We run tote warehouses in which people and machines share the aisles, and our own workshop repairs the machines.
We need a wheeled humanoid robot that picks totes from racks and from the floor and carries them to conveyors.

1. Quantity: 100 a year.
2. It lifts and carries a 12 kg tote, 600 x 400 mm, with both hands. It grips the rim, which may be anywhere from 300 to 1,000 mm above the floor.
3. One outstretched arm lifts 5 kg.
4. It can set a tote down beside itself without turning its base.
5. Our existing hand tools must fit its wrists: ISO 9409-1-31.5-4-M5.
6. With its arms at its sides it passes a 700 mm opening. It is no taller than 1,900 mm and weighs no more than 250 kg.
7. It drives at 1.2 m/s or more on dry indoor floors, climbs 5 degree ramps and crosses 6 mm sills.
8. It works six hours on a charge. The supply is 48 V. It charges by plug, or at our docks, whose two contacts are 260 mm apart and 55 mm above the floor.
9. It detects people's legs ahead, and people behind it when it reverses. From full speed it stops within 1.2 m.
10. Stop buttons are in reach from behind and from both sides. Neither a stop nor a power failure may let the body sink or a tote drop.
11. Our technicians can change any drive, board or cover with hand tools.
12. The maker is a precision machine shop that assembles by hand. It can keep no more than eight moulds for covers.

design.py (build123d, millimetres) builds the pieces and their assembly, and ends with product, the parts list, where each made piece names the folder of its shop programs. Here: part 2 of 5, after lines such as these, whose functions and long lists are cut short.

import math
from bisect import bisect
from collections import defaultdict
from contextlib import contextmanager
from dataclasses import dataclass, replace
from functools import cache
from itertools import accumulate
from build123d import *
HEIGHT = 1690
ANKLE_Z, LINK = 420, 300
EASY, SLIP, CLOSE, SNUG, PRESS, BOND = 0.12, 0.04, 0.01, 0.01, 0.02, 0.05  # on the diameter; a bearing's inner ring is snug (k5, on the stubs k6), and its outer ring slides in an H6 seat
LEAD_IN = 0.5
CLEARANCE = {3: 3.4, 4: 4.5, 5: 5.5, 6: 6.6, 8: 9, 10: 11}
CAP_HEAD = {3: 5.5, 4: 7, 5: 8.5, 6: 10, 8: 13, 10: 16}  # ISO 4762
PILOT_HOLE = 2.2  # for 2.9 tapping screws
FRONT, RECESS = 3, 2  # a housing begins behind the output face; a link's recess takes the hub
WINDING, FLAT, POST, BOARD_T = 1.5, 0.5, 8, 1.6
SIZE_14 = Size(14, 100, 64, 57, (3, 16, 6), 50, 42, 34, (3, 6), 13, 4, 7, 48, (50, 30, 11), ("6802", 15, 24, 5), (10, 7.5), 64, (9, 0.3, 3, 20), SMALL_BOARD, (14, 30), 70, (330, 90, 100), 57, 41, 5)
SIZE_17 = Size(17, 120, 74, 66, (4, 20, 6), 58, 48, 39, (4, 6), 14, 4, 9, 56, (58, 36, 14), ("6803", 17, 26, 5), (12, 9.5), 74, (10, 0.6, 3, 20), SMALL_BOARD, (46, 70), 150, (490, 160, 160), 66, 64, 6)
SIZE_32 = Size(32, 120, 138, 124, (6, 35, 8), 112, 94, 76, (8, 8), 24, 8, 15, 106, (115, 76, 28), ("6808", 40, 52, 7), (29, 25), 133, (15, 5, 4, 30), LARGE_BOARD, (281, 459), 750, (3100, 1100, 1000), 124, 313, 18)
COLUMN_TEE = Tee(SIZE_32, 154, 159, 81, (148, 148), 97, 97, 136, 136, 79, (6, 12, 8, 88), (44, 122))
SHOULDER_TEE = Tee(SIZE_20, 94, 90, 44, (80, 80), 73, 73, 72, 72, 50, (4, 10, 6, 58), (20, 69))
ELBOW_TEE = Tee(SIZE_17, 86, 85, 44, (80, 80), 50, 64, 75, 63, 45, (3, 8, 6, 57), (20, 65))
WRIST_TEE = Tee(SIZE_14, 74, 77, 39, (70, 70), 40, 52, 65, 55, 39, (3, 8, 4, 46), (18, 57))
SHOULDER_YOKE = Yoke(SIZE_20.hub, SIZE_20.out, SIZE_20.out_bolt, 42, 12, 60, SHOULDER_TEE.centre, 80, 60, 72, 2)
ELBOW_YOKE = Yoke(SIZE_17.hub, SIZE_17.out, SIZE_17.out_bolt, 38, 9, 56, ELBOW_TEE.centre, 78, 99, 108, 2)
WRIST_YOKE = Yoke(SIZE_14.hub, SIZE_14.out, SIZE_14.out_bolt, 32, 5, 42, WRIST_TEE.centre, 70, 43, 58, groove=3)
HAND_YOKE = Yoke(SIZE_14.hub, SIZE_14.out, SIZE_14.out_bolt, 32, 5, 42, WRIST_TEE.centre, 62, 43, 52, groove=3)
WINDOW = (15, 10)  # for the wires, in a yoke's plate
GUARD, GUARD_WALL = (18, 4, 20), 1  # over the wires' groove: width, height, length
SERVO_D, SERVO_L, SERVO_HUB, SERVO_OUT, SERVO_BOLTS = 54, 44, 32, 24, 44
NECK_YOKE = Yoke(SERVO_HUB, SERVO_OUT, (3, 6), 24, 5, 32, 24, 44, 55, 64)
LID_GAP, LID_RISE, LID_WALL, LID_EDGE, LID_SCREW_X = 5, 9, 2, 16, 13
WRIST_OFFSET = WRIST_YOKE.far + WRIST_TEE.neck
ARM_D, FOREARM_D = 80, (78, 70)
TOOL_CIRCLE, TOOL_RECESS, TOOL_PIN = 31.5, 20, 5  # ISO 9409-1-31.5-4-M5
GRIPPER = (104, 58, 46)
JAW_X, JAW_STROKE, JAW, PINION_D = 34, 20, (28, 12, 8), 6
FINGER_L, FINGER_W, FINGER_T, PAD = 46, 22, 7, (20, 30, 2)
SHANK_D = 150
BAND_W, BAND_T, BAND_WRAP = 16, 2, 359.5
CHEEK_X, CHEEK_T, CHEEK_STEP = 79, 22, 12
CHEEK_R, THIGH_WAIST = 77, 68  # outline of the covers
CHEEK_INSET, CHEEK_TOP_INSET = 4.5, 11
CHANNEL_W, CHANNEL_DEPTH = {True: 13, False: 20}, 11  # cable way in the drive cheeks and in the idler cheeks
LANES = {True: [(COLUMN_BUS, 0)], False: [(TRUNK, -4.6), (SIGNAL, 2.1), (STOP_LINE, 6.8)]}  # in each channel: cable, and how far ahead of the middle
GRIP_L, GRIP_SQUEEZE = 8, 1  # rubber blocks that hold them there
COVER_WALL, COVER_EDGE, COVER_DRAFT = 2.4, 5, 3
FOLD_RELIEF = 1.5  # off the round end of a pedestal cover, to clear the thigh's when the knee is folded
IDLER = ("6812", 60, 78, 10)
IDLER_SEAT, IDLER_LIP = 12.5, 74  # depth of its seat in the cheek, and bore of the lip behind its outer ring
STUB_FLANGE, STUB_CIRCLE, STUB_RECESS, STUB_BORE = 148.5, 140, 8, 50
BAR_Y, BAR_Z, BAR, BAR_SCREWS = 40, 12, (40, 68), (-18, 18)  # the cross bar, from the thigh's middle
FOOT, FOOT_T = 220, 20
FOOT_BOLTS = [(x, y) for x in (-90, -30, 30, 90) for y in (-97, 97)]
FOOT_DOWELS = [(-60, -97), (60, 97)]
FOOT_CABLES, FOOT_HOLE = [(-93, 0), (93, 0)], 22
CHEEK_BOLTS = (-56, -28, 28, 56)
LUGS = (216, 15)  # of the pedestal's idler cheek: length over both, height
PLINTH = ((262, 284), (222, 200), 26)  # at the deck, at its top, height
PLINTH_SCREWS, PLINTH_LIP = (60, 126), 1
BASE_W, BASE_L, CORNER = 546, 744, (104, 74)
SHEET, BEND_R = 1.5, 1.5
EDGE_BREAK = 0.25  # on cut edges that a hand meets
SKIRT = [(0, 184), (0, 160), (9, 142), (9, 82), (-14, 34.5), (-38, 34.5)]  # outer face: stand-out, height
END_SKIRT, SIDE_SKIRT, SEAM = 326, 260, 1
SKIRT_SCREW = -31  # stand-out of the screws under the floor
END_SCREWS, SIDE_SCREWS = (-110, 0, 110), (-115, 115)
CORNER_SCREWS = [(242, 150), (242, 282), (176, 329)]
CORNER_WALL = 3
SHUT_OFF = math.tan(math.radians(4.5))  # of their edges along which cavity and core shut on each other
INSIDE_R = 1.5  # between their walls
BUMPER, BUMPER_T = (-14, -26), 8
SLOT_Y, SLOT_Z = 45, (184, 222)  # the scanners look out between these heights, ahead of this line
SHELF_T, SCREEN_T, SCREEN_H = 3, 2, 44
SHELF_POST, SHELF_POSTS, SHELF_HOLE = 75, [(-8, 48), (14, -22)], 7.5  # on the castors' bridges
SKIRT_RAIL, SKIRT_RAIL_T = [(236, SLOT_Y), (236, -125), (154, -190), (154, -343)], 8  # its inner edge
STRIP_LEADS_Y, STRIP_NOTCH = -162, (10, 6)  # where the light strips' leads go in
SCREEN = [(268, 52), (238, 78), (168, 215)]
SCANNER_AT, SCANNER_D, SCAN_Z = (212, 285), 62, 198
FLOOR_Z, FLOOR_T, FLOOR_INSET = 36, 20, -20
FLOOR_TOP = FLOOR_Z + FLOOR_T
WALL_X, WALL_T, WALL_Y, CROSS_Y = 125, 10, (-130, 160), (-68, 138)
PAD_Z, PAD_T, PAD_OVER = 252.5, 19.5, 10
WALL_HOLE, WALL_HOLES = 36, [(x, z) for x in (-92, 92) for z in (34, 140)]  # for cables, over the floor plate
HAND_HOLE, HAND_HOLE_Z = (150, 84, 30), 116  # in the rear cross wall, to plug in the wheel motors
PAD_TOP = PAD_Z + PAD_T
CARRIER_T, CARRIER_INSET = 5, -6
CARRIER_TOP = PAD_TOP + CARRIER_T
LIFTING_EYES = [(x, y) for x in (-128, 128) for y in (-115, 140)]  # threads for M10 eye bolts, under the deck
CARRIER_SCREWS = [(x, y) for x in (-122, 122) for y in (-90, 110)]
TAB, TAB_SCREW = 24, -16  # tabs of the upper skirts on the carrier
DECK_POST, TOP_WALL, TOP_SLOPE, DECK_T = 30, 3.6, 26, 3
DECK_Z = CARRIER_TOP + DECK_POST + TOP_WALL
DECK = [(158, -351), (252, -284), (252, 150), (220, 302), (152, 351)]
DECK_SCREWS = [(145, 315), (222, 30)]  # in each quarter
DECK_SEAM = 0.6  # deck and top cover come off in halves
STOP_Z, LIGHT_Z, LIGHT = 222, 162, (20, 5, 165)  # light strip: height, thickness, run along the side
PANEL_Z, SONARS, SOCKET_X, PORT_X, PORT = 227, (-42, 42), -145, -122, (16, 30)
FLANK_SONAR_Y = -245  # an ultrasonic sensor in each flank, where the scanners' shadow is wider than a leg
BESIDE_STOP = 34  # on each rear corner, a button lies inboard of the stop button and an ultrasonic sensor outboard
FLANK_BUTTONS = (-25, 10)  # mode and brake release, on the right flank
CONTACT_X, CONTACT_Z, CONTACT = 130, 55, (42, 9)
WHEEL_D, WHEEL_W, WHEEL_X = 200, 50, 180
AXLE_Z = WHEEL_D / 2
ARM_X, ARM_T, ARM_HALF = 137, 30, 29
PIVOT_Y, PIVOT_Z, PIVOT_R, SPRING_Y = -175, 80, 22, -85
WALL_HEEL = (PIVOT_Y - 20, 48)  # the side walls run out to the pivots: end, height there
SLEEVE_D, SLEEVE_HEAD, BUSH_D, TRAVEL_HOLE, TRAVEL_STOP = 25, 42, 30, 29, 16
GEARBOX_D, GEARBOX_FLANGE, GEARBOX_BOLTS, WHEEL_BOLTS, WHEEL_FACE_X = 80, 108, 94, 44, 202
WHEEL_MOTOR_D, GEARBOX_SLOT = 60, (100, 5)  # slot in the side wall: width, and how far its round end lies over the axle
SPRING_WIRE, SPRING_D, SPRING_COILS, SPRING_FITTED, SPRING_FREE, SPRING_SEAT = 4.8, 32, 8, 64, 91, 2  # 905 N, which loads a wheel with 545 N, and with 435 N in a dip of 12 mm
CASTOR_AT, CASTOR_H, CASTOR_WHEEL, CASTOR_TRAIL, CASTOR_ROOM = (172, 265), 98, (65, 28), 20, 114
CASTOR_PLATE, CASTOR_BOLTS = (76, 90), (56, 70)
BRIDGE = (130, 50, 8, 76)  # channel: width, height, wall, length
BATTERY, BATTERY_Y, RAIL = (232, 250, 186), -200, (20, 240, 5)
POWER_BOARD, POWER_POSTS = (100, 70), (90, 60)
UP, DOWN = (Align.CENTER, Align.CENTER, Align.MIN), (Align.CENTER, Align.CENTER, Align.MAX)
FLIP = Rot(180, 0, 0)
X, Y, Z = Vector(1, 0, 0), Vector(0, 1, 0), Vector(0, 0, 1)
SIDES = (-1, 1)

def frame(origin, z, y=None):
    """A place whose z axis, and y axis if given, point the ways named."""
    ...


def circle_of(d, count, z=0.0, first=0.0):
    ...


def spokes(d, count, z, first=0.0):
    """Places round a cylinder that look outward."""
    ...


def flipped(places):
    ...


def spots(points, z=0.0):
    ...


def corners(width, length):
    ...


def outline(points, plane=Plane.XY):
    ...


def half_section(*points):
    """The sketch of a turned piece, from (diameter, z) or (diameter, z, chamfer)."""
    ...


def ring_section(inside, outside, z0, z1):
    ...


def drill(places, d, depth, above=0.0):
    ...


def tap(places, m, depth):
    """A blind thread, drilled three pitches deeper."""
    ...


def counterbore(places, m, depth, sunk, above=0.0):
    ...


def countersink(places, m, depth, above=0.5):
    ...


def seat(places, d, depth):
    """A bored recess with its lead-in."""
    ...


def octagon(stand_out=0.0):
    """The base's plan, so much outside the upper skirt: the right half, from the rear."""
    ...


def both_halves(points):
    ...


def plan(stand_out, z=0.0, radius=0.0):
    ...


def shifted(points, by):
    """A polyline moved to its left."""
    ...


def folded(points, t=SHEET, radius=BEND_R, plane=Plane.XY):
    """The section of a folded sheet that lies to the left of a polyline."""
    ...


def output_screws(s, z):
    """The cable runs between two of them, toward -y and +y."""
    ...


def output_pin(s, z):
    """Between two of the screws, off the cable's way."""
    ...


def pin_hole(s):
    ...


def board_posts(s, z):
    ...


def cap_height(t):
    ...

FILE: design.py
@cache
def make_joint_cap(t):
    """Closes the rear of an arm's housing; it is screwed to the posts over the board."""
    s, top = t.size, -cap_height(t)
    high = cap_height(t) - t.rear
    with BuildPart() as cap:
        with Locations((0, 0, -t.rear)):
            Cylinder(t.barrel / 2, high, align=DOWN)
        fillet(cap.edges().sort_by(Axis.Z)[0], min(high - 1, 6))
        revolve(half_section((0, -t.rear), (s.room, -t.rear), (s.room, top + LID_WALL, 1), (0, top + LID_WALL)), Axis.Z, mode=Mode.SUBTRACT)
        with Locations(*circle_of(s.board[2], 3, top + 1)):
            Cylinder(4, 4.4, align=UP)
        countersink(board_posts(s, top), 3, 6)
    return cap.part


# ================================================================ yokes and their covers
def at_foot(k, y):
    """A place on the next link's axis, looking along that link; its y points at the plate."""
    return frame((0, -y, -k.centre), -Y, Z)


def foot_pin(k, s):
    return at_foot(k, k.far - RECESS) * Pos(0, -s.out / 2)


def lid_screws(k, z):
    return spots([(side * LID_SCREW_X, 6 - k.near - 2 * (k.near > 90)) for side in SIDES], z)


def tangent_point(radius, x, y):
    """Where a line from (x, y) touches a circle about the origin, on the side of +x."""
    angle = math.atan2(y, x) + math.acos(radius / math.hypot(x, y))
    return radius * math.cos(angle), radius * math.sin(angle)


def drop_outline(radius, width, start, end, z):
    """A circle that runs out toward -y into a neck of that width."""
    touch = tangent_point(radius, width / 2, -start)
    neck = [(width / 2, -start)] if start != end else []
    with BuildSketch(Plane.XY.offset(z)) as sketch:
        with BuildLine():
            Polyline(*both_halves([touch, *neck, (width / 2, -end)]))
            ThreePointArc(touch, (0, radius), (-touch[0], touch[1]))
        make_face()
    return sketch.sketch


def plate_outline(k, z):
    return drop_outline(k.radius, k.waist, k.near - k.root, k.far, z)


def foot_outline(k, y, inset=0.0, gap=0.0):
    """Round about the next link, and running out to the plate."""
    reach = k.centre - RECESS - gap - inset
    return at_foot(k, y) * Rot(0, 0, 180) * drop_outline(k.foot / 2 - inset, k.waist - inset, reach, reach, 0)


def yoke_window(k):
    """Where the foot has a groove, the window runs on into it."""
    length, width = WINDOW
    with BuildSketch(Plane.XY.offset(k.top)) as sketch:
        with Locations((0, length + 0.5 + k.root - k.near)):
            SlotOverall(length + (k.groove + 0.5 if k.groove else 0), width, rotation=90, align=(Align.MAX, Align.CENTER))
    return sketch.sketch


def window_floor(k):
    return 6 - k.centre if k.groove else -RECESS


def yoke_blank(k):
    """Plate and foot, with the recess for the joint's hub and the way of the cable."""
    with BuildPart() as yoke:
        extrude(plate_outline(k, -RECESS), k.top + RECESS, dir=Z)
        extrude(foot_outline(k, k.near), k.far - k.near, dir=-Y)
        if k.root:
            with BuildSketch(Plane.YZ):
                with Locations((k.root - k.near, -RECESS - k.root)):
                    Rectangle(k.root, k.root, align=(Align.MAX, Align.MIN))
                    Circle(k.root, mode=Mode.SUBTRACT)
            extrude(amount=k.waist / 2, both=True)
        seat([Pos(0, 0, -RECESS) * FLIP], k.hub, RECESS)
        drill([Pos(0, 0, k.top)], k.way, k.top)
        drill(output_screws(k, k.top), CLEARANCE[k.out_bolt[0]], k.top)
        if k is not NECK_YOKE:
            drill(output_pin(k, k.top), pin_hole(k), k.top)
            extrude(yoke_window(k), window_floor(k) - k.top, mode=Mode.SUBTRACT)
    return yoke.part


@cache
def make_wire_guard():
    """Bonded to a wrist yoke's foot, y = 0, over the groove: it keeps the wires off the barrel, which turns past 2 mm away."""
    width, high, length = GUARD
    with BuildPart() as guard:
        with BuildSketch() as sketch:
            Rectangle(width, high, align=(Align.CENTER, Align.MIN))
            chamfer(sketch.vertices().group_by(Axis.Y)[-1], high - GUARD_WALL)
            RectangleRounded(WINDOW[1] - 1, 2 * (high - GUARD_WALL), GUARD_WALL, mode=Mode.SUBTRACT)
        extrude(amount=-length)
    return guard.part


@cache
def make_twist_yoke(k, s):
    """Its foot is screwed to the output of a twist joint."""
    with BuildPart() as yoke:
        add(yoke_blank(k))
        seat([at_foot(k, k.far)], s.hub, RECESS)
        drill([at_foot(k, k.far)], 16, k.far - k.near)
        drill([at_foot(k, k.far - RECESS) * place for place in output_screws(s, 0)], CLEARANCE[s.out_bolt[0]], k.far - k.near - RECESS)
        drill([foot_pin(k, s)], pin_hole(s), k.far - k.near - RECESS)
        drill(lid_screws(k, k.top), CLEARANCE[3], k.top + RECESS)
    return yoke.part


def make_shoulder_yoke():
    return make_twist_yoke(SHOULDER_YOKE, SIZE_17)


def make_elbow_yoke():
    return make_twist_yoke(ELBOW_YOKE, SIZE_14)


def wrist_yoke_screws(flanks):
    """Two lie in the round of the foot, and two, further out, in its flanks."""
    k, t = WRIST_YOKE, WRIST_TEE
    places = spokes(k.foot + (4 if flanks else -0.4), t.screw[2], WRIST_OFFSET - t.screw[3], 45)
    return [at_foot(k, 0) * place for place in (places[:2] if flanks else places[2:])]


@cache
def make_wrist_yoke():
    """Its foot is a socket for the housing of the last joint."""
    k, t = WRIST_YOKE, WRIST_TEE
    with BuildPart() as yoke:
        add(yoke_blank(k))
        seat([at_foot(k, k.far)], t.fit, t.tip - t.neck + 0.5)
        drill([at_foot(k, k.far)], 40, k.far - k.near)
        countersink([*wrist_yoke_screws(False), *wrist_yoke_screws(True)], 3, 6, 4)
        drill(lid_screws(k, k.top), 3, k.top + RECESS)
    return yoke.part


def tool_screws(z):
    return circle_of(TOOL_CIRCLE, 4, z, 45)


@cache
def make_hand_yoke():
    """Its foot is the tool flange, ISO 9409-1-31.5-4-M5."""
    k = HAND_YOKE
    face, thick = at_foot(k, k.far), k.far - k.near
    with BuildPart() as yoke:
        add(yoke_blank(k))
        seat([face], TOOL_RECESS, 4)
        drill([face], 16, thick)
        drill([face * place for place in tool_screws(0)], 5, thick)
        drill([face * Pos(TOOL_CIRCLE / 2, 0)], TOOL_PIN, thick)
        drill(lid_screws(k, k.top), 3, k.top + RECESS)
    return yoke.part


@cache
def make_neck_yoke():
    k = NECK_YOKE
    with BuildPart() as yoke:
        add(yoke_blank(k))
        seat([at_foot(k, k.far)], SERVO_HUB, RECESS)
        drill([at_foot(k, k.far)], k.way, k.far - k.near)
        drill([at_foot(k, k.far - RECESS) * place for place in output_screws(k, 0)], CLEARANCE[3], k.far - k.near - RECESS)
    return yoke.part


def lid_body(k, inset):
    edge = min(k.top + LID_RISE - 1, LID_EDGE)
    with BuildPart() as body:
        end = k.far + LID_GAP - inset
        extrude(drop_outline(k.radius + LID_GAP - inset, k.waist + 2 * (LID_GAP + 8 - inset), end, end, -RECESS), k.top + LID_RISE + RECESS - inset, dir=Z)
        fillet(body.edges().filter_by(Axis.Z).group_by(Axis.Y)[0], edge + 2 - inset)
        fillet(body.edges().group_by(Axis.Z)[-1], edge - inset)
    return body.part


@cache
def make_lid(k):
    """The rounded cover over a yoke's plate, its screws and its cable."""
    with BuildPart() as lid:
        add(lid_body(k, 0))
        add(lid_body(k, LID_WALL), mode=Mode.SUBTRACT)
        with Locations(*lid_screws(k, k.top)):
            Cylinder(5, LID_RISE - 1.5, align=UP)
        counterbore(lid_screws(k, k.top + LID_RISE), 3, LID_RISE, LID_RISE - 3)
    return lid.part


def collar_face(k, fold, hand, inset=0.0):
    """Where the link before passes when the joint is folded to `fold` degrees."""
    return Rot(0, 0, hand * fold) * Pos(-hand * (ARM_D / 2 + 2 + inset), 0, -k.centre)


def collar_body(k, fold, hand, inset):
    """From the foot up to that face."""
    with BuildPart() as body:
        extrude(foot_outline(k, k.near + bool(inset), inset), k.near - 12, dir=Y)
        with Locations(collar_face(k, fold, hand, inset)):
            Box(200, 400, 200, align=(Align.MIN if hand > 0 else Align.MAX, Align.CENTER, Align.CENTER), mode=Mode.SUBTRACT)
    return body.part


@cache
def make_collar(k, t, fold, hand):
    """Fills the gap between a barrel and the yoke's foot; hand is the side to which the joint folds."""
    clear = t.barrel / 2 + 1.5
    with BuildPart() as collar:
        add(collar_body(k, fold, hand, 0))
        add(collar_body(k, fold, hand, LID_WALL), mode=Mode.SUBTRACT)
        with Locations((0, 0, -k.centre)):
            Cylinder(clear, 2 * t.rear, mode=Mode.SUBTRACT)
        with Locations(collar_face(k, fold, hand) * Pos(0, -math.sqrt(clear ** 2 - (ARM_D / 2 + 2) ** 2) - 0.5)):
            Box(2 * LID_WALL + 0.4, t.barrel, 2 * t.rear, align=(Align.CENTER, Align.MIN, Align.CENTER), mode=Mode.SUBTRACT)
        with Locations(*lid_screws(k, -RECESS)):
            Cylinder(3.5, 10, align=DOWN)
        drill(lid_screws(k, -RECESS), PILOT_HOLE, 10)
        with Locations((0, 7 - k.near, -RECESS)):
            Box(10, 14, 4 * LID_WALL, mode=Mode.SUBTRACT)
        with Locations((0, -k.near, -RECESS)):
            Box(k.foot, 2 * k.root + 0.4, 2 * k.root + 0.4, mode=Mode.SUBTRACT)
    return collar.part


SHOULDER_FOLD, ELBOW_FOLD = 75, 45  # least angle between the two links


def make_shoulder_collar(hand):
    return make_collar(SHOULDER_YOKE, SHOULDER_TEE, SHOULDER_FOLD, hand)


def make_elbow_collar(hand):
    return make_collar(ELBOW_YOKE, ELBOW_TEE, ELBOW_FOLD, hand)


# ================================================================ gripper
def jaw_screws(z):
    return spots([(2, 0), (10, 0)], z)


@cache
def make_gripper():
    """An electric parallel gripper; it stands on the tool flange, and its jaws run along x."""
    width, depth, high = GRIPPER
    with BuildPart() as case:
        Box(width, depth, high, align=UP)
        fillet(case.edges().filter_by(Axis.Z), 16)
        chamfer(case.edges().group_by(Axis.Z)[0], 6)
        Cylinder((TOOL_RECESS - SLIP) / 2, 3, align=DOWN)
        with Locations((0, 0, high)):
            Box(2 * JAW_X + JAW[0], JAW[1] + 0.1, JAW[2] + 3, align=DOWN, mode=Mode.SUBTRACT)
        drill([Pos(0, 0, high - JAW[2] - 3)], PINION_D + SLIP, 10)
        counterbore(tool_screws(high), 5, high, high - 8)
        drill([Pos(TOOL_CIRCLE / 2, 0) * FLIP], TOOL_PIN + SLIP, 6)
    return case.part


@cache
def make_gripper_pinion():
    """On the motor's shaft, between the two racks."""
    with BuildPart() as pinion:
        revolve(half_section((0, -10), (PINION_D, -10), (PINION_D, 4.9, 0.3), (0, 4.9)), Axis.Z)
    return pinion.part


@cache
def make_gripper_jaw():
    with BuildPart() as jaw:
        with Locations((0, 0, 2)):
            Box(*JAW, align=DOWN)
        with Locations((JAW[0] / 2, JAW[1] / 2, 2 - JAW[2])):
            Box(JAW_X + JAW_STROKE, (JAW[1] - PINION_D - SLIP) / 2, 4.95, align=Align.MAX)  # its rack
        drill(jaw_screws(2), 3, 7)
    return jaw.part


@cache
def make_finger():
    """An angle on the jaw; its blade is on the side of -x."""
    with BuildPart() as finger:
        with BuildSketch(Plane.XZ) as side:
            face = PAD[2] - JAW[0] / 2
            Polygon((face, 0), (JAW[0] / 2, 0), (JAW[0] / 2, 6), (face + FINGER_T, 6), (face + FINGER_T / 2, FINGER_L), (face, FINGER_L), align=None)
            fillet(side.vertices().group_by(Axis.Y)[1].sort_by(Axis.X)[0], 4.5)
        extrude(amount=FINGER_W / 2, both=True)
        drill(jaw_screws(6), CLEARANCE[3], 6)
    return finger.part


@cache
def make_finger_pad():
    with BuildPart() as pad:
        with BuildSketch():
            RectangleRounded(*PAD[:2], 3)
        extrude(amount=PAD[2])
    return pad.part


# ================================================================ column
SHANK_L = LINK - 2 * COLUMN_TEE.neck
SHANK_SPIGOT = COLUMN_TEE.neck - COLUMN_TEE.floor - 1
SHANK_BORE = COLUMN_TEE.fit - 14


def shank_screws(z):
    count = COLUMN_TEE.screw[2]
    return spokes(COLUMN_TEE.fit, count, z, 90 + 180 / count)


@cache
def make_shank_tube():
    """The bare tube between ankle and knee, with a spigot at each end."""
    t, a = COLUMN_TEE, SHANK_L / 2
    b = a + SHANK_SPIGOT
    with BuildPart() as tube:
        revolve(half_section((SHANK_BORE, -b, LEAD_IN), (t.fit - SLIP, -b, 1), (t.fit - SLIP, -a), (SHANK_D, -a, 1), (SHANK_D, a, 1), (t.fit - SLIP, a), (t.fit - SLIP, b, 1), (SHANK_BORE, b, LEAD_IN)), Axis.Z)
        for side in SIDES:
            drill(shank_screws(side * (LINK / 2 - t.screw[3])), t.screw[0], 8, 1)
    return tube.part


@cache
def make_band(d):
    """A rubber strip laid round a branch, over its screws; its ends butt at the front."""
    with BuildPart() as band:
        revolve(ring_section(d, d + 2 * BAND_T, -BAND_W / 2, BAND_W / 2), Axis.Z, BAND_WRAP)
    return band.part


@cache
def make_stub():
    """Closes a column housing, and carries the bearing opposite the gear; the trunk cables pass through it."""
    bore, width = IDLER[1], IDLER[3]
    face, journal = STUB_RECESS + 2, bore + SNUG
    with BuildPart() as stub:
        revolve(half_section((STUB_BORE, 0, 2), (STUB_FLANGE - SLIP, 0, LEAD_IN), (STUB_FLANGE - SLIP, 4), (STUB_CIRCLE - 10, 4), (STUB_CIRCLE - 10, STUB_RECESS - 1, 1), (bore + 5, STUB_RECESS - 1), (bore + 5, face),
                             (journal, face), (journal, face + width, LEAD_IN), (STUB_BORE, face + width, 2)), Axis.Z)
        drill(circle_of(STUB_CIRCLE, 6, 4), CLEARANCE[4], 4)
    return stub.part


def thigh_outline(inset, z=0.0):
    """Two round ends and a slight waist; the thigh runs along y."""
    half = LINK / 2
    sweep = (half ** 2 + THIGH_WAIST ** 2 - CHEEK_R ** 2) / (2 * (CHEEK_R - THIGH_WAIST))
    r, lean = CHEEK_R - inset, math.asin(half / (sweep + CHEEK_R))
    x, y = r * math.cos(lean), half - r * math.sin(lean)
    with BuildSketch(Plane.XY.offset(z)) as sketch:
        with BuildLine():
            for side in SIDES:
                ThreePointArc((side * x, -y), (side * (THIGH_WAIST - inset), 0), (side * x, y))
                ThreePointArc((-x, side * y), (0, side * (half + r)), (x, side * y))
        make_face()
    return sketch.sketch


PEDESTAL_H = ANKLE_Z - PAD_TOP - FOOT_T
THIGH_COVER_SCREWS = [(side * 34, y) for side in SIDES for y in (-78, 78)]
PEDESTAL_COVER_SCREWS = [(side * 44, -56) for side in SIDES]


def pedestal_outline(inset, z=0.0):
    return drop_outline(CHEEK_R - inset, 2 * (CHEEK_R - inset), PEDESTAL_H, PEDESTAL_H, z)


def cheek_joint(y, drive):
    """In a cheek whose inner face is z = 0: the recess, dowel and screws for a joint's output, or the seat in which the bearing opposite floats, with a lip that keeps it on its stub."""
    s, inside, outside = SIZE_32, Pos(0, y) * FLIP, Pos(0, y, CHEEK_T)
    if drive:
        seat([inside], s.hub, RECESS)
        drill([outside], 36, CHEEK_T)
        counterbore([Pos(0, y) * place for place in output_screws(s, CHEEK_T)], 8, CHEEK_T, 9)
        drill([Pos(0, y) * place for place in output_pin(s, CHEEK_T)], pin_hole(s), CHEEK_T)
    else:
        seat([inside], IDLER[2], IDLER_SEAT)
        drill([outside], IDLER_LIP, CHEEK_T)


def cheek_channel(y0, y1, drive):
    with Locations((0, (y0 + y1) / 2, CHEEK_T)):
        Box(CHANNEL_W[drive], y1 - y0, CHANNEL_DEPTH, align=DOWN, mode=Mode.SUBTRACT)


@cache
def make_cable_grip(drive):
    """Stands on a channel's floor, y = 0; the cables are pushed in through its slits, and the cover squeezes it on them."""
    with BuildPart() as grip:
        with BuildSketch():
            Rectangle(CHANNEL_W[drive] - 0.6, CHANNEL_DEPTH + GRIP_SQUEEZE, align=(Align.CENTER, Align.MIN))
            for d, ahead in LANES[drive]:
                with Locations((ahead, CHANNEL_DEPTH / 2)):
                    Circle(d / 2, mode=Mode.SUBTRACT)
                    Rectangle(d / 2, CHANNEL_DEPTH, align=(Align.CENTER, Align.MIN), mode=Mode.SUBTRACT)
        extrude(amount=GRIP_L / 2, both=True)
    return grip.part


def bar_screws(side, z):
    """side: 1 on the right cheek, whose x points forward."""
    return spots([(side * BAR_Y, BAR_Z + dy) for dy in BAR_SCREWS], z)


@cache
def make_thigh_cheek(drive):
    with BuildPart() as cheek:
        extrude(thigh_outline(CHEEK_INSET), CHEEK_STEP, dir=Z)
        extrude(thigh_outline(CHEEK_TOP_INSET), CHEEK_T, dir=Z)
        for side in SIDES:
            cheek_joint(side * LINK / 2, drive)
        cheek_channel(-LINK / 2, LINK / 2, drive)
        forward = 1 if drive else -1
        with BuildSketch(Plane.XY.offset(CHEEK_T)):
            with Locations((-forward * 31, 0)):
                RectangleRounded(36, 128, 9)
        extrude(amount=5 - CHEEK_T, mode=Mode.SUBTRACT)
        counterbore(bar_screws(forward, CHEEK_T), 8, CHEEK_T, 9)
        tap(spots(THIGH_COVER_SCREWS, CHEEK_T), 4, 9)
    return cheek.part


@cache
def make_cross_bar():
    with BuildPart() as bar:
        with BuildSketch():
            RectangleRounded(*BAR, 12)
        extrude(amount=2 * CHEEK_X)
        tap(spots([(0, y) for y in BAR_SCREWS], 2 * CHEEK_X), 8, 14)
        tap(flipped(spots([(0, y) for y in BAR_SCREWS])), 8, 14)
    return bar.part


def thigh_cover_body(wall, below=0):
    """The room under the cover, or with `wall` its outside; it may run on below the rim."""
    with BuildPart() as body:
        loft([thigh_outline(COVER_WALL - wall + z * math.tan(math.radians(COVER_DRAFT)), z) for z in (-below, CHEEK_T + wall)], ruled=True)
        fillet(body.edges().group_by(Axis.Z)[-1], COVER_EDGE + wall)
    return body.part


@cache
def make_thigh_cover():
    with BuildPart() as cover:
        add(thigh_cover_body(COVER_WALL))
        add(thigh_cover_body(0), mode=Mode.SUBTRACT)
        drill(spots(THIGH_COVER_SCREWS, CHEEK_T + COVER_WALL), CLEARANCE[4], COVER_WALL)
    return cover.part


def lugged_outline(inset):
    with BuildSketch() as sketch:
        add(pedestal_outline(inset))
        with Locations((0, -PEDESTAL_H)):
            Rectangle(*LUGS, align=(Align.CENTER, Align.MIN))
        fillet([v for v in sketch.vertices() if abs(v.Y + PEDESTAL_H - LUGS[1]) < 0.01 and abs(v.X) < CHEEK_R], 11)
    return sketch.sketch


def cheek_feet(across):
    return [frame((x, -PEDESTAL_H, CHEEK_T / 2), -Y) for x in across]


LUG_BOLTS = [(x, y) for x, y in FOOT_BOLTS if x < -CHEEK_X]


@cache
def make_pedestal_cheek(drive):
    """The drive cheek is screwed to the foot from below. The idler cheek has two lugs under the foot's bolts, and comes off sideways while the column stands."""
    shape = pedestal_outline if drive else lugged_outline
    with BuildPart() as cheek:
        extrude(shape(CHEEK_INSET), CHEEK_STEP, dir=Z)
        extrude(shape(CHEEK_TOP_INSET), CHEEK_T, dir=Z)
        cheek_joint(0, drive)
        cheek_channel(-PEDESTAL_H - 1, 0, drive)
        if drive:
            tap(cheek_feet(CHEEK_BOLTS), 10, 23)
        else:
            drill(cheek_feet(y for _, y in LUG_BOLTS), CLEARANCE[10], LUGS[1])
        tap(spots(PEDESTAL_COVER_SCREWS, CHEEK_T), 4, 9)
    return cheek.part


@cache
def make_pedestal_cover():
    bottom = ANKLE_Z - DECK_Z - DECK_T - 1
    length, edge = PEDESTAL_H + 20, COVER_EDGE + COVER_WALL - FOLD_RELIEF
    shape = lambda inset: drop_outline(CHEEK_R - FOLD_RELIEF - inset, 2 * (CHEEK_R - inset), length, length, 0)
    with BuildPart() as cover:
        extrude(shape(0), CHEEK_T + COVER_WALL, dir=Z)
        fillet(cover.edges().group_by(Axis.Z)[-1].sort_by(Axis.Y)[1:], edge + COVER_WALL)
        with BuildPart(mode=Mode.SUBTRACT) as room:
            extrude(shape(COVER_WALL), CHEEK_T, dir=Z)
            fillet(room.edges().group_by(Axis.Z)[-1].sort_by(Axis.Y)[1:], edge)
        split(bisect_by=Plane((0, -bottom, 0), z_dir=Y))
        drill(spots(PEDESTAL_COVER_SCREWS, CHEEK_T + COVER_WALL), CLEARANCE[4], COVER_WALL)
    return cover.part


def foot_cheek_screws(z):
    return flipped(spots([(CHEEK_X + CHEEK_T / 2, y) for y in CHEEK_BOLTS], z))


@cache
def make_pedestal_foot():
    with BuildPart() as foot:
        with BuildSketch():
            RectangleRounded(FOOT, FOOT, 8)
        extrude(amount=FOOT_T)
        drill(spots(FOOT_BOLTS, FOOT_T), CLEARANCE[10], FOOT_T)
        drill(spots(FOOT_DOWELS, FOOT_T), 8 + SLIP, FOOT_T)
        drill(spots(FOOT_CABLES, FOOT_T), FOOT_HOLE, FOOT_T)
        counterbore(foot_cheek_screws(0), 10, FOOT_T, 10.5)
    return foot.part


def plinth_body(inset):
    low, high, rise = PLINTH
    with BuildPart() as body:
        for (w, l), z, radius in ((low, 0, 34), (low, PLINTH_LIP, 34), (high, rise - inset, 22)):
            with BuildSketch(Plane.XY.offset(z)):
                RectangleRounded(w - 2.6 * inset, l - 4 * inset, radius - inset)
        loft(ruled=True)
    return body.part


def plinth_screws(z):
    return spots([(side * PLINTH_SCREWS[0], PLINTH_SCREWS[1]) for side in SIDES], z)


@cache
def make_foot_cover():
    """One half of the plinth round the pedestal; it slides on from the front or the rear."""
    with BuildPart() as cover:
        add(plinth_body(0))
        with BuildPart(mode=Mode.SUBTRACT):
            add(plinth_body(LID_WALL))
            with Locations(*plinth_screws(0)):
                Cylinder(5.5, PLINTH[2], align=UP, mode=Mode.SUBTRACT)
        split(bisect_by=Plane((0, DECK_SEAM / 2, 0), z_dir=Y))
        with Locations(*((side * (CHEEK_X + (CHEEK_T + COVER_WALL) / 2), 0, 0) for side in SIDES)):
            Box(CHEEK_T + COVER_WALL + 1, 2 * CHEEK_R + 2, 2 * PLINTH[2], align=UP, mode=Mode.SUBTRACT)
        counterbore(plinth_screws(3), 3, 3, 0, PLINTH[2])
    return cover.part


# ================================================================ frame of the base
def quadrants(points):
    return [(a * x, b * y) for a in SIDES for b in SIDES for x, y in points]


SKIRT_HOLES = [*((x, side * (BASE_L / 2 + SKIRT_SCREW)) for x in END_SCREWS for side in SIDES), *((side * (BASE_W / 2 + SKIRT_SCREW), y) for y in SIDE_SCREWS for side in SIDES), *quadrants(CORNER_SCREWS)]
BATTERY_SCREWS = [(side * 60, BATTERY_Y - BATTERY[1] / 2 - 10) for side in SIDES]
RAIL_X, RAIL_SCREWS = 96, (-90, 90)


@dataclass(frozen=True)
class Unit:
    """A bought box with an ear at each end."""
    size: tuple
    place: Location
    ribs: int = 0
    screw: tuple = (4, 10)

    def screws(self, z=0.0):
        return spots([(side * (self.size[0] / 2 + EAR / 2), 0) for side in SIDES], z)


EAR, EAR_T = 12, 3
WALL_FACE, FRONT_FACE = WALL_X + WALL_T, CROSS_Y[1] + WALL_T
WHEEL_DRIVE = Unit((150, 70, 38), Pos(0, 215, FLOOR_TOP), 9)
SAFETY_UNIT = Unit((76, 56, 70), Pos(-58, 298, FLOOR_TOP))
CONVERTER = Unit((76, 56, 34), Pos(58, 298, FLOOR_TOP), 6)
BRAKE_RESISTOR = Unit((120, 28, 18), frame((0, FRONT_FACE, 125), Y, Z), 12)
MAIN_FUSE = Unit((56, 30, 30), frame((-WALL_FACE, -19, 220), -X, Z))
CONTACTORS = [Unit((44, 48, 42), frame((-WALL_FACE, y, 215), -X, Z)) for y in (56, 125)]  # in series
MOTION_UNIT = Unit((120, 64, 34), frame((WALL_FACE, 45, 205), X, Z), 10)
POWER_BOARD_AT = frame((0, FRONT_FACE, 195), Y, Z)
FLOOR_UNITS = (WHEEL_DRIVE, SAFETY_UNIT, CONVERTER)


def unit_spots(units):
    return [(unit.place * place).position for unit in units for place in unit.screws()]


@cache
def make_unit(size, ribs, m):
    length, width, high = size
    with BuildPart() as unit:
        Box(length, width, high, align=UP)
        chamfer(unit.edges().group_by(Axis.Z)[-1], 1.5)
        Box(length + 2 * EAR, min(width, 24), EAR_T, align=UP)
        if ribs:
            with Locations((0, 0, high)):
                with GridLocations(length / (ribs + 1), 0, ribs, 1):
                    Box(length / (ribs + 1) / 2, width, 6, align=DOWN, mode=Mode.SUBTRACT)
        drill(Unit(size, None).screws(EAR_T), CLEARANCE[m], EAR_T)
    return unit.part

@cache
def make_floor_plate():
    with BuildPart() as floor:
        with BuildSketch() as sketch:
            add(plan(FLOOR_INSET))
            for side in SIDES:
                with Locations((side * (WHEEL_X + WHEEL_W - 6), 0)):
                    Rectangle(2 * WHEEL_W, WHEEL_D - 4, mode=Mode.SUBTRACT)
                with Locations((side * (WALL_X + WHEEL_X) / 2, 0)):
                    Rectangle(WHEEL_X - WALL_X + 20, GEARBOX_FLANGE + 12, mode=Mode.SUBTRACT)
            fillet(sketch.vertices(), 10)
            with Locations(*quadrants([CASTOR_AT])):
                Circle(CASTOR_ROOM / 2, mode=Mode.SUBTRACT)
        extrude(amount=FLOOR_T)
        chamfer(floor.edges().group_by(Axis.Z)[0], EDGE_BREAK)
        tap(flipped(spots(SKIRT_HOLES)), 4, 11)
        tap(spots([(p.X, p.Y) for p in unit_spots(FLOOR_UNITS)], FLOOR_T), 4, 9)
        tap(spots([(side * RAIL_X, BATTERY_Y + y) for side in SIDES for y in RAIL_SCREWS], FLOOR_T), 4, 10)
        tap(spots(BATTERY_SCREWS, FLOOR_T), 8, 12)
    return floor.part


@cache
def make_side_wall(side):
    """Drawn flat: its x is the robot's y, its y the height over the floor plate."""
    units = (MOTION_UNIT,) if side > 0 else (MAIN_FUSE, *CONTACTORS)
    axle = AXLE_Z - FLOOR_TOP
    with BuildPart() as wall:
        with BuildSketch():
            top, (heel, low) = PAD_Z - FLOOR_TOP, WALL_HEEL
            Polygon((heel, 0), (WALL_Y[1], 0), (WALL_Y[1], top), (WALL_Y[0], top), (WALL_Y[0], low + WALL_Y[0] - heel), WALL_HEEL, align=None)
            SlotCenterToCenter(2 * (axle + GEARBOX_SLOT[1]), GEARBOX_SLOT[0], rotation=90, mode=Mode.SUBTRACT)
        extrude(amount=WALL_T)
        drill([Pos(PIVOT_Y, PIVOT_Z - FLOOR_TOP, WALL_T)], 10, WALL_T)
        drill([Pos(SPRING_Y, axle, WALL_T)], 8, WALL_T)
        drill(spots([(p.Y, p.Z - FLOOR_TOP) for p in unit_spots(units)], WALL_T), 4, WALL_T)
    return wall.part


@cache
def make_cross_wall(front):
    """Drawn flat: its y is the height over the floor plate."""
    with BuildPart() as wall:
        Box(2 * WALL_X, PAD_Z - FLOOR_TOP, WALL_T, align=(Align.CENTER, Align.MIN, Align.MIN))
        if front:
            drill(spots(WALL_HOLES, WALL_T), WALL_HOLE, WALL_T)
            drill(spots([(p.X, p.Z - FLOOR_TOP) for p in unit_spots([BRAKE_RESISTOR])], WALL_T), 4, WALL_T)
            drill([Pos(0, POWER_BOARD_AT.position.Z - FLOOR_TOP) * place for place in spots(corners(*POWER_POSTS), WALL_T)], 3, WALL_T)
        else:
            with BuildSketch():
                with Locations((0, HAND_HOLE_Z)):
                    RectangleRounded(*HAND_HOLE)
            extrude(amount=WALL_T, mode=Mode.SUBTRACT)
    return wall.part


@cache
def make_pad():
    with BuildPart() as pad:
        with BuildSketch():
            with Locations((0, sum(WALL_Y) / 2)):
                RectangleRounded(2 * (WALL_FACE + PAD_OVER), WALL_Y[1] - WALL_Y[0], 10)
            with Locations(*FOOT_CABLES):
                Circle(FOOT_HOLE / 2 + 3, mode=Mode.SUBTRACT)
        extrude(amount=PAD_T)
        drill(spots(FOOT_BOLTS, PAD_T), 10, PAD_T)
        drill(spots(FOOT_DOWELS, PAD_T), 8, PAD_T)
        tap(spots(CARRIER_SCREWS, PAD_T), 6, 10)
        tap(spots(LIFTING_EYES, PAD_T), 10, 12)
    return pad.part


@cache
def make_spring_bracket():
    with BuildPart() as bracket:
        Box(ARM_T + 6, 44, WALL_T, align=(Align.MIN, Align.CENTER, Align.MIN))
        drill([Pos(ARM_X + ARM_T / 2 - WALL_FACE, 0, WALL_T)], 8, WALL_T)
    return bracket.part


@cache
def make_castor_bridge():
    """A channel that stands on its flanges over a castor's well; it is drawn lying on its back, with the posts' threads for either hand."""
    width, high, wall, length = BRIDGE
    with BuildPart() as bridge:
        Box(length, width, high, align=UP)
        with Locations((0, 0, wall)):
            Box(length, width - 2 * wall, high, align=UP, mode=Mode.SUBTRACT)
        drill(spots(corners(*CASTOR_BOLTS), wall), 6, wall)
        drill(spots(quadrants(SHELF_POSTS), wall), 6, wall)
    return bridge.part


# ================================================================ running gear
@cache
def make_castor_plate():
    with BuildPart() as plate:
        with BuildSketch():
            RectangleRounded(*CASTOR_PLATE, 8)
        extrude(amount=-4)
        revolve(half_section((0, -4), (50, -4), (50, -12), (16, -12), (16, -18), (24, -18), (24, -21), (0, -21)), Axis.Z)
        drill(spots(corners(*CASTOR_BOLTS)), CLEARANCE[6], 4)
    return plate.part


def castor_axle():
    return Pos(0, -CASTOR_TRAIL, CASTOR_WHEEL[0] / 2 - CASTOR_H) * Rot(0, 90, 0)


@cache
def make_castor_fork():
    axle, width = CASTOR_WHEEL[0] / 2 - CASTOR_H, CASTOR_WHEEL[1] + 1
    with BuildPart() as fork:
        revolve(ring_section(16.1, 56, -17.9, -12.05), Axis.Z)
        for side in SIDES:
            extrude(outline([(-20, -16), (20, -16), (12 - CASTOR_TRAIL, axle - 9), (-12 - CASTOR_TRAIL, axle - 9)], Plane.YZ.offset(side * width / 2)), 4, dir=side * X)
        with Locations(castor_axle()):
            Cylinder(5, width + 10)
    return fork.part


@cache
def make_castor_wheel():
    d, width = CASTOR_WHEEL
    with BuildPart() as wheel:
        revolve(half_section((10.1, -width / 2), (d, -width / 2, 3), (d, width / 2, 3), (10.1, width / 2)), Axis.Z)
    return wheel.part


@cache
def make_swing_arm():
    """Drawn flat about the wheel's axis, x forward; both arms are alike."""
    pivot = (PIVOT_Y, PIVOT_Z - AXLE_Z)
    knee = SPRING_Y - SPRING_D / 2 - 3
    over, under = (tangent_point(PIVOT_R, knee - PIVOT_Y, ARM_HALF - side * pivot[1]) for side in (1, -1))
    with BuildPart() as arm:
        with BuildSketch() as sketch:
            with BuildLine():
                beam = Polyline((PIVOT_Y + under[0], pivot[1] - under[1]), (knee, -ARM_HALF), (0, -ARM_HALF), (0, ARM_HALF), (knee, ARM_HALF), (PIVOT_Y + over[0], pivot[1] + over[1]))
                ThreePointArc(beam @ 1, (PIVOT_Y - PIVOT_R, pivot[1]), beam @ 0)
            make_face()
            Circle(GEARBOX_FLANGE / 2 + 1)
            fillet([v for v in sketch.vertices() if abs(abs(v.Y) - ARM_HALF) < 0.01], 12)
        extrude(amount=ARM_T, dir=Z)
        for spot, d in (((0, 0), GEARBOX_D), (pivot, BUSH_D)):
            seat([Pos(*spot, ARM_T), Pos(*spot) * FLIP], d, ARM_T)
        drill([Pos(SPRING_Y, 0, ARM_T)], TRAVEL_HOLE, ARM_T)
        drill(circle_of(GEARBOX_BOLTS, 6, ARM_T, 30), 6, ARM_T)
        drill([frame((SPRING_Y, ARM_HALF, ARM_T / 2), Y)], 8, ARM_HALF - TRAVEL_HOLE / 2 + 2)
    return arm.part


@cache
def make_pivot_bush():
    with BuildPart() as bush:
        revolve(half_section((SLEEVE_D, 0, LEAD_IN), (BUSH_D + 2 * PRESS, 0, LEAD_IN), (BUSH_D + 2 * PRESS, ARM_T), (BUSH_D + 10, ARM_T), (BUSH_D + 10, ARM_T + ARM_X - WALL_FACE - 0.1), (SLEEVE_D, ARM_T + ARM_X - WALL_FACE - 0.1, LEAD_IN)), Axis.Z)
    return bush.part


SLEEVE_L = ARM_X + ARM_T - WALL_FACE + 0.2


@cache
def make_pivot_sleeve():
    with BuildPart() as sleeve:
        revolve(half_section((CLEARANCE[10], 0), (SLEEVE_D - 0.06, 0, LEAD_IN), (SLEEVE_D - 0.06, SLEEVE_L), (SLEEVE_HEAD, SLEEVE_L), (SLEEVE_HEAD, SLEEVE_L + 4, LEAD_IN), (17, SLEEVE_L + 4), (17, 25), (CLEARANCE[10], 25)), Axis.Z)
    return sleeve.part


@cache
def make_stop_sleeve():
    """Stands in the swing arm's hole under the spring, and ends the wheel's travel 12 mm up and down."""
    with BuildPart() as sleeve:
        revolve(half_section((CLEARANCE[8], 0), (TRAVEL_STOP, 0, 0.3), (TRAVEL_STOP, ARM_T, 0.3), (CLEARANCE[8], ARM_T)), Axis.Z)
    return sleeve.part


@cache
def make_spring_seat():
    with BuildPart() as cup:
        spigot = math.floor(SPRING_D - 2 * SPRING_WIRE - 1)
        revolve(half_section((CLEARANCE[8], 0), (ARM_T, 0), (ARM_T, SPRING_SEAT), (spigot, SPRING_SEAT), (spigot, 12, 1), (CLEARANCE[8], 12)), Axis.Z)
    return cup.part


@cache
def make_suspension_spring():
    with BuildPart() as spring:
        revolve(ring_section(SPRING_D - 2 * SPRING_WIRE, SPRING_D, 0, SPRING_FITTED), Axis.Z)
    return spring.part


WHEEL_FACE = WHEEL_FACE_X - ARM_X - ARM_T


@cache
def make_wheel_motor():
    """Servo motor, brake and planetary gear; z = 0 is the face that lies on the swing arm."""
    with BuildPart() as motor:
        revolve(half_section((0, -154), (WHEEL_MOTOR_D, -154, 3), (WHEEL_MOTOR_D, -44), (GEARBOX_D - SLIP, -44, 1), (GEARBOX_D - SLIP, 0), (GEARBOX_FLANGE, 0), (GEARBOX_FLANGE, 8), (76, 8), (76, WHEEL_FACE - 6, 2), (40.1, WHEEL_FACE - 6),
                             (40.1, 4), (0, 4)), Axis.Z)
        drill(circle_of(GEARBOX_BOLTS, 6, 8, 30), CLEARANCE[6], 8)
    return motor.part


@cache
def make_wheel_flange():
    with BuildPart() as flange:
        revolve(half_section((0, 4.1), (40, 4.1), (40, WHEEL_FACE - 5.9), (60, WHEEL_FACE - 5.9), (60, WHEEL_FACE + 4), (30 - SLIP, WHEEL_FACE + 4), (30 - SLIP, WHEEL_FACE + 8, LEAD_IN), (0, WHEEL_FACE + 8)), Axis.Z)
        drill(circle_of(WHEEL_BOLTS, 6, WHEEL_FACE + 4), 6, 9)
    return flange.part


WHEEL_WEB = (WHEEL_FACE_X + 4 - WHEEL_X, 8)  # from the wheel's inner side, thickness


@cache
def make_drive_wheel():
    a, t = WHEEL_WEB
    with BuildPart() as wheel:
        revolve(half_section((30, a), (WHEEL_D - 44, a, 4), (WHEEL_D - 44, 0), (WHEEL_D, 0, 4), (WHEEL_D, WHEEL_W, 4), (WHEEL_D - 44, WHEEL_W), (WHEEL_D - 44, a + t, 4), (30, a + t)), Axis.Z)
        drill(circle_of(WHEEL_BOLTS, 6, a + t), CLEARANCE[6], t)
    return wheel.part


@cache
def make_battery():
    with BuildPart() as battery:
        Box(*BATTERY, align=UP)
        fillet(battery.edges().filter_by(Axis.Z), 10)
        with Locations((0, -BATTERY[1] / 2, -RAIL[2])):
            Box(150, 20, 12, align=(Align.CENTER, Align.MAX, Align.MIN))
        drill(spots([(x, y - BATTERY_Y) for x, y in BATTERY_SCREWS], 12 - RAIL[2]), CLEARANCE[8], 12)
    return battery.part


@cache
def make_battery_rail():
    with BuildPart() as rail:
        Box(*RAIL, align=UP)
        countersink(spots([(0, y) for y in RAIL_SCREWS], RAIL[2] - 1), 4, RAIL[2], 1.5)
    return rail.part


@cache
def make_power_board():
    with BuildPart() as card:
        with BuildSketch():
            RectangleRounded(*POWER_BOARD, 3)
            with Locations(*corners(*POWER_POSTS)):
                Circle(1.6, mode=Mode.SUBTRACT)
        extrude(amount=BOARD_T)
    return card.part


# ================================================================ covers of the base
def contact_places():
    """On the undercut of an end skirt that stands along x with its outside toward +y."""
    (o0, z0), (o1, z1) = SKIRT[3:5]
    along = Vector(0, o0 - o1, z0 - z1).normalized()
    return [frame((side * CONTACT_X, o1 + (CONTACT_Z - z1) * along.Y / along.Z, CONTACT_Z), along.cross(X), along) for side in SIDES]


def cut_edges(strip):
    """The square edges along which the laser cuts both faces of a folded sheet."""
    faces = strip.faces()
    square = lambda edge: abs(Vector.dot(*(face.normal_at(edge @ 0.5) for face in faces if edge in face.edges()))) < 0.5
    return strip.edges().filter_by(lambda edge: abs(edge.length - SHEET) > 0.001 and square(edge))


@cache
def make_skirt(length, screws, contacts=False):
    """A folded strip with a ledge and an undercut; y is its stand-out."""
    with BuildPart() as skirt:
        extrude(folded(SKIRT[::-1], plane=Plane.YZ), length / 2, both=True)
        chamfer(cut_edges(skirt.part), EDGE_BREAK)
        drill(spots([(x, SKIRT_SCREW) for x in screws], FLOOR_Z), CLEARANCE[4], SHEET)
        if contacts:
            with Locations(*contact_places()):
                Box(*CONTACT, 4 * SHEET, mode=Mode.SUBTRACT)
    return skirt.part


def make_front_skirt():
    return make_skirt(END_SKIRT, END_SCREWS)


def make_rear_skirt():
    return make_skirt(END_SKIRT, END_SCREWS, True)


def make_side_skirt():
    return make_skirt(SIDE_SKIRT, SIDE_SCREWS)


SHELF_Z = SLOT_Z[0] - SHELF_T
SHELF_SCREWS = [(side * (CASTOR_AT[0] + x), CASTOR_AT[1] + y) for side in SIDES for x, y in SHELF_POSTS]
SKIRT_RAIL_SCREWS = [(x, -y) for x, y in SHELF_SCREWS]
CORNER_START = (END_SKIRT / 2 + SEAM / 2, SIDE_SKIRT / 2 + SEAM / 2)
CORNER_PULL = 45  # the way in which its mould opens


def corner_foot(stand_out):
    """The underside of a corner's flange, which leans 3 degrees along the mould's pull."""
    return FLOOR_Z - CORNER_WALL + (stand_out - FLOOR_INSET) * SHUT_OFF


CORNER_SKIN = [*SKIRT[:4], *((stand_out, corner_foot(stand_out)) for stand_out, _ in SKIRT[4:])]


def corner_body(levels, radius=0.0):
    with BuildPart() as body:
        loft([plan(stand_out, z, radius) for stand_out, z in levels], ruled=True)
    return body.part


def corner_screws():
    """Each head lies just under the flange's skin."""
    return flipped(spots(CORNER_SCREWS, corner_foot(SKIRT_SCREW) + 0.4))


@cache
def corner_moulding():
    """The front right one; it is drawn up to the floor plate on a land at each screw."""
    inner, (edge, low) = shifted(CORNER_SKIN, -CORNER_WALL), CORNER_SKIN[-1]
    with BuildPart() as corner:
        add(corner_body(CORNER_SKIN))
        with BuildPart(mode=Mode.SUBTRACT) as room:
            add(corner_body([*inner[:-1], (edge, inner[-1][1]), (edge, low)], CORNER_WALL))
            fillet(room.edges().filter_by(Plane.XY).filter_by_position(Axis.Z, FLOOR_Z, SKIRT[2][1]), INSIDE_R)
            with BuildSketch(Plane.XY.offset(FLOOR_Z)):
                with Locations(*(place * Rot(0, 0, CORNER_PULL) * Pos(10, 0) for place in spots(CORNER_SCREWS))):
                    SlotOverall(32, 10)
            extrude(amount=-CORNER_WALL, mode=Mode.SUBTRACT)
        with Locations(CORNER_START):
            Box(BASE_W, BASE_L, HEIGHT, align=Align.MIN, mode=Mode.INTERSECT)
        drill([Pos(*CASTOR_AT, FLOOR_Z)], CASTOR_ROOM + 2, 5)
    return corner.part


@cache
def make_skirt_corner(hand):
    """hand 1: front right and rear left."""
    with BuildPart() as corner:
        add(corner_moulding())
        countersink(corner_screws(), 4, CORNER_WALL + 1, 1)
        if hand < 0:
            mirror(about=Plane.YZ, mode=Mode.REPLACE)
    return corner.part


@cache
def make_bumper(length):
    with BuildPart() as strip:
        Box(length, BUMPER[0] - BUMPER[1], BUMPER_T, align=DOWN)
    return strip.part


def corner_path(stand_out, side_end):
    (x, l), (w, y) = octagon(stand_out)[3], octagon(stand_out)[2]
    return [(w, side_end), (w, y), (x, l)]


@cache
def make_corner_bumper():
    with BuildPart() as strip:
        outside, inside = (corner_path(stand_out, CORNER_START[1]) for stand_out in BUMPER)
        extrude(outline([*outside, *reversed(inside)]), BUMPER_T / 2, both=True)
        split(bisect_by=Plane.YZ.offset(CORNER_START[0]))
    return strip.part


@cache
def make_light_strip():
    """A flat LED strip in its sleeve, laid round a rear corner."""
    high, thick, run = LIGHT
    with BuildPart() as strip:
        inside, outside = (corner_path(stand_out, BASE_L / 2 - CORNER[1] - run) for stand_out in (0, thick))
        extrude(outline([*outside, *reversed(inside)]), high / 2, both=True)
    return strip.part


def hood_path(front):
    """The outer face of an upper skirt, with the base to its left."""
    rim = octagon()
    if front:
        return [(BASE_W / 2, SLOT_Y + SEAM), *both_halves(rim[2:]), (-BASE_W / 2, SLOT_Y + SEAM)]
    return [(-BASE_W / 2, SLOT_Y), *((-x, y) for x, y in rim[1::-1]), *rim[:2], (BASE_W / 2, SLOT_Y)]


HOOD_TABS = {True: {0: (40, 190), 2: (70, 268), 4: (62, 212)}, False: {0: (40, 280), 2: (70, 268), 4: (63, 303)}}  # on which face, and how far along it
HOOD_TAB_W, RELIEF = 40, 2
HOOD_BOTTOM = {True: SLOT_Z[1], False: SLOT_Z[0] + SEAM}
HOOD_TOP = CARRIER_TOP + SHEET


def on_hood(front, face, along, z):
    """A place on an upper skirt's outer face, looking out."""
    a, b = (Vector(p) for p in hood_path(front)[face:face + 2])
    way = (b - a).normalized()
    return frame(a + way * along + Z * z, way.cross(Z), Z)


def hood_screws(front):
    return [Pos((on_hood(front, face, along, HOOD_TOP) * Pos(0, 0, TAB_SCREW)).position) for face, tabs in HOOD_TABS[front].items() for along in tabs]


CHAMFER_L, END_L = math.hypot(*CORNER), BASE_W - 2 * CORNER[0]
# on the rear panel: face, how far along it, height, and the diameter or the width and height of the opening
STOP_HOLES = [(1, CHAMFER_L / 2, STOP_Z, 22.3), (3, CHAMFER_L / 2, STOP_Z, 22.3)]
BUTTON_HOLES = [(1, CHAMFER_L / 2 + BESIDE_STOP, STOP_Z, 12.1), (3, CHAMFER_L / 2 - BESIDE_STOP, STOP_Z, 12.1), *((4, BASE_L / 2 - CORNER[1] + y, PANEL_Z, 12.1) for y in FLANK_BUTTONS)]
REAR_SONARS = [(2, END_L / 2 + x, PANEL_Z, 12.1) for x in SONARS]
CORNER_SONARS = [(1, CHAMFER_L / 2 - BESIDE_STOP, STOP_Z, 12.1), (3, CHAMFER_L / 2 + BESIDE_STOP, STOP_Z, 12.1)]
FLANK_SONARS = [(0, SLOT_Y - FLANK_SONAR_Y, PANEL_Z, 12.1), (4, BASE_L / 2 - CORNER[1] + FLANK_SONAR_Y, PANEL_Z, 12.1)]
SONAR_HOLES = [*REAR_SONARS, *CORNER_SONARS, *FLANK_SONARS]
SOCKET_HOLE, PORT_HOLE = (2, END_L / 2 + SOCKET_X, PANEL_Z, 12.1), (2, END_L / 2 + PORT_X, PANEL_Z, PORT)
LEAD_NOTCHES = [(face, along, HOOD_BOTTOM[False], STRIP_NOTCH) for face, along in ((0, SLOT_Y - STRIP_LEADS_Y), (4, BASE_L / 2 - CORNER[1] + STRIP_LEADS_Y))]
PANEL_HOLES = [*STOP_HOLES, *BUTTON_HOLES, *SONAR_HOLES, SOCKET_HOLE, PORT_HOLE, *LEAD_NOTCHES]


@cache
def make_hood(front):
    """An upper skirt: folded round the base's corners, with tabs that lie on the deck carrier."""
    edge = HOOD_TOP - SHEET - BEND_R
    with BuildPart() as hood:
        extrude(folded(hood_path(front), plane=Plane.XY.offset(HOOD_BOTTOM[front])), HOOD_TOP - HOOD_BOTTOM[front], dir=Z)
        for face, tabs in HOOD_TABS[front].items():
            for along in tabs:
                with Locations(on_hood(front, face, along, edge - 2)):
                    Box(HOOD_TAB_W + 2 * RELIEF, TAB, 4 * SHEET, align=(Align.CENTER, Align.MIN, Align.CENTER), mode=Mode.SUBTRACT)
                root = Plane(on_hood(front, face, along, 0) * Rot(0, -90, 0))
                extrude(folded([(0, edge - 3), (0, HOOD_TOP), (-TAB, HOOD_TOP)], plane=root), HOOD_TAB_W / 2, both=True)
        for *spot, size in () if front else PANEL_HOLES:
            with Locations(on_hood(front, *spot)):
                if isinstance(size, tuple):
                    Box(*size, 4 * SHEET, mode=Mode.SUBTRACT)
                else:
                    Cylinder(size / 2, 4 * SHEET, mode=Mode.SUBTRACT)
        chamfer(cut_edges(hood.part), EDGE_BREAK)
        drill(hood_screws(front), CLEARANCE[4], SHEET)
    return hood.part


def make_front_hood():
    return make_hood(True)


def make_rear_panel():
    return make_hood(False)


def screen_path():
    return both_halves(SCREEN)


def slot_outline(gap):
    """From behind the scanners' wall to so far inside the skirts."""
    rim, inner, end = octagon(-gap), shifted(screen_path(), 7), SLOT_Y + SEAM
    return outline([*both_halves([(rim[2][0], end), *rim[2:]]), (inner[-1][0], end), *inner[-2:0:-1], (inner[0][0], end)])


@cache
def make_scanner_shelf():
    """The floor of the scanners' slot; its edge backs the front skirts."""
    with BuildPart() as shelf:
        extrude(slot_outline(CORNER_WALL + 1), SHELF_T, dir=Z)
        drill(spots(SHELF_SCREWS, SHELF_T), SHELF_HOLE, SHELF_T)
    return shelf.part


@cache
def make_scanner_roof():
    """Closes the slot above and backs the front hood; the scanners hang through it, and the key reaches the shelf's screws."""
    with BuildPart() as roof:
        extrude(slot_outline(SHEET + 1.5), SCREEN_T, dir=Z)
        drill(spots([(side * SCANNER_AT[0], SCANNER_AT[1]) for side in SIDES], SCREEN_T), SCANNER_D + 4, SCREEN_T)
        drill(spots(SHELF_SCREWS, SCREEN_T), CAP_HEAD[6] + 1, SCREEN_T)
    return roof.part


@cache
def make_skirt_rail():
    """Backs the rear skirts' upper edge and the rear panel's lower edge against knocks; it slides out to the rear."""
    rim = octagon(-CORNER_WALL - 1)
    with BuildPart() as rail:
        with BuildSketch() as sketch:
            Polygon(*both_halves([*SKIRT_RAIL[::-1], (rim[1][0], SLOT_Y), rim[1], rim[0]]), align=None)
            fillet(sketch.vertices(), 5)
            with Locations(*((side * rim[1][0], STRIP_LEADS_Y) for side in SIDES)):
                Circle(STRIP_NOTCH[0], mode=Mode.SUBTRACT)
        extrude(amount=SKIRT_RAIL_T, dir=Z)
        drill(spots(SKIRT_RAIL_SCREWS, SKIRT_RAIL_T), SHELF_HOLE, SKIRT_RAIL_T)
    return rail.part


@cache
def make_scanner_screen():
    """The black wall behind the scanners."""
    with BuildPart() as screen:
        extrude(folded(screen_path(), SCREEN_T, SCREEN_T), SCREEN_H, dir=Z)
    return screen.part


def scanner_screws(z):
    return circle_of(SCANNER_D - 18, 3, z, 30)


@cache
def make_scanner():
    """It hangs from the carrier, z = 0."""
    neck = SLOT_Z[1] - PAD_TOP
    with BuildPart() as scanner:
        revolve(half_section((0, 0), (SCANNER_D, 0), (SCANNER_D, neck, 3), (0, neck)), Axis.Z)
        drill(scanner_screws(0), 4, 8)
    return scanner.part


@cache
def make_scanner_window():
    with BuildPart() as window:
        revolve(half_section((0, SLOT_Z[1] - SCAN_Z), (SCANNER_D - 10, SLOT_Z[1] - SCAN_Z), (SCANNER_D - 18, -11, 2), (0, -11)), Axis.Z)
    return window.part


def foot_opening():
    with BuildSketch() as sketch:
        RectangleRounded(FOOT + 6, FOOT + 6, 10)
    return sketch.sketch


@cache
def make_deck_carrier():
    with BuildPart() as carrier:
        extrude(plan(CARRIER_INSET, radius=8), CARRIER_T, dir=Z)
        extrude(foot_opening(), CARRIER_T, mode=Mode.SUBTRACT)
        drill(spots(CARRIER_SCREWS, CARRIER_T), CLEARANCE[6], CARRIER_T)
        drill(spots(LIFTING_EYES, CARRIER_T), CLEARANCE[10], CARRIER_T)
        drill([Pos(side * SCANNER_AT[0], SCANNER_AT[1]) * place for side in SIDES for place in scanner_screws(CARRIER_T)], CLEARANCE[4], CARRIER_T)
        drill(spots([*quadrants(DECK_SCREWS), *((p.position.X, p.position.Y) for front in (True, False) for p in hood_screws(front))], CARRIER_T), 4, CARRIER_T)
    return carrier.part


TOP_Z = HOOD_TOP + 1
TOP_H = DECK_Z - TOP_Z


def top_cover_body(wall, below=0):
    """The room under the top cover, or with `wall` its outside; it may run on below the rim."""
    inset = (TOP_WALL - wall) / math.cos(math.radians(TOP_SLOPE)) - below * math.tan(math.radians(TOP_SLOPE))
    with BuildPart() as body:
        extrude(plan(2 - inset, -below, 30 - inset), TOP_H - TOP_WALL + wall + below, dir=Z, taper=TOP_SLOPE)
        fillet(body.edges().group_by(Axis.Z)[-1], 7 + wall)
    return body.part


@cache
def make_top_cover():
    """One half of the dark tray with the sloping rim, under the deck."""
    with BuildPart() as cover:
        add(top_cover_body(TOP_WALL))
        add(top_cover_body(0), mode=Mode.SUBTRACT)
        extrude(foot_opening(), TOP_H, mode=Mode.SUBTRACT)
        drill(spots(quadrants([*DECK_SCREWS, PLINTH_SCREWS]), TOP_H), CLEARANCE[5], TOP_WALL)
        split(bisect_by=Plane((0, DECK_SEAM / 2, 0), z_dir=Y))
    return cover.part


@cache
def make_deck(side):
    """side 1: the front half."""
    with BuildPart() as deck:
        with BuildSketch() as sketch:
            Polygon(*both_halves(DECK), align=None)
            fillet(sketch.vertices(), 30)
            add(foot_opening(), mode=Mode.SUBTRACT)
        extrude(amount=DECK_T)
        countersink(spots(quadrants(DECK_SCREWS), DECK_T), 4, DECK_T)
        drill(spots(quadrants([PLINTH_SCREWS]), DECK_T), 3, DECK_T)
        split(bisect_by=Plane((0, side * DECK_SEAM / 2, 0), z_dir=side * Y))
    return deck.part


# ---------------------------------------------------------------- bought fittings; z = 0 is the panel's face
@cache
def make_stop_button():
    with BuildPart() as button:
        revolve(half_section((0, -14), (22, -14), (22, 0), (27, 0), (27, 4), (18, 4), (18, 9), (30, 9), (30, 15), (24, 20), (12, 22), (0, 22)), Axis.Z)
    return button.part


@cache
def make_stop_legend():
    with BuildPart() as legend:
        revolve(ring_section(22.3, 42, 0, 1), Axis.Z)
    return legend.part
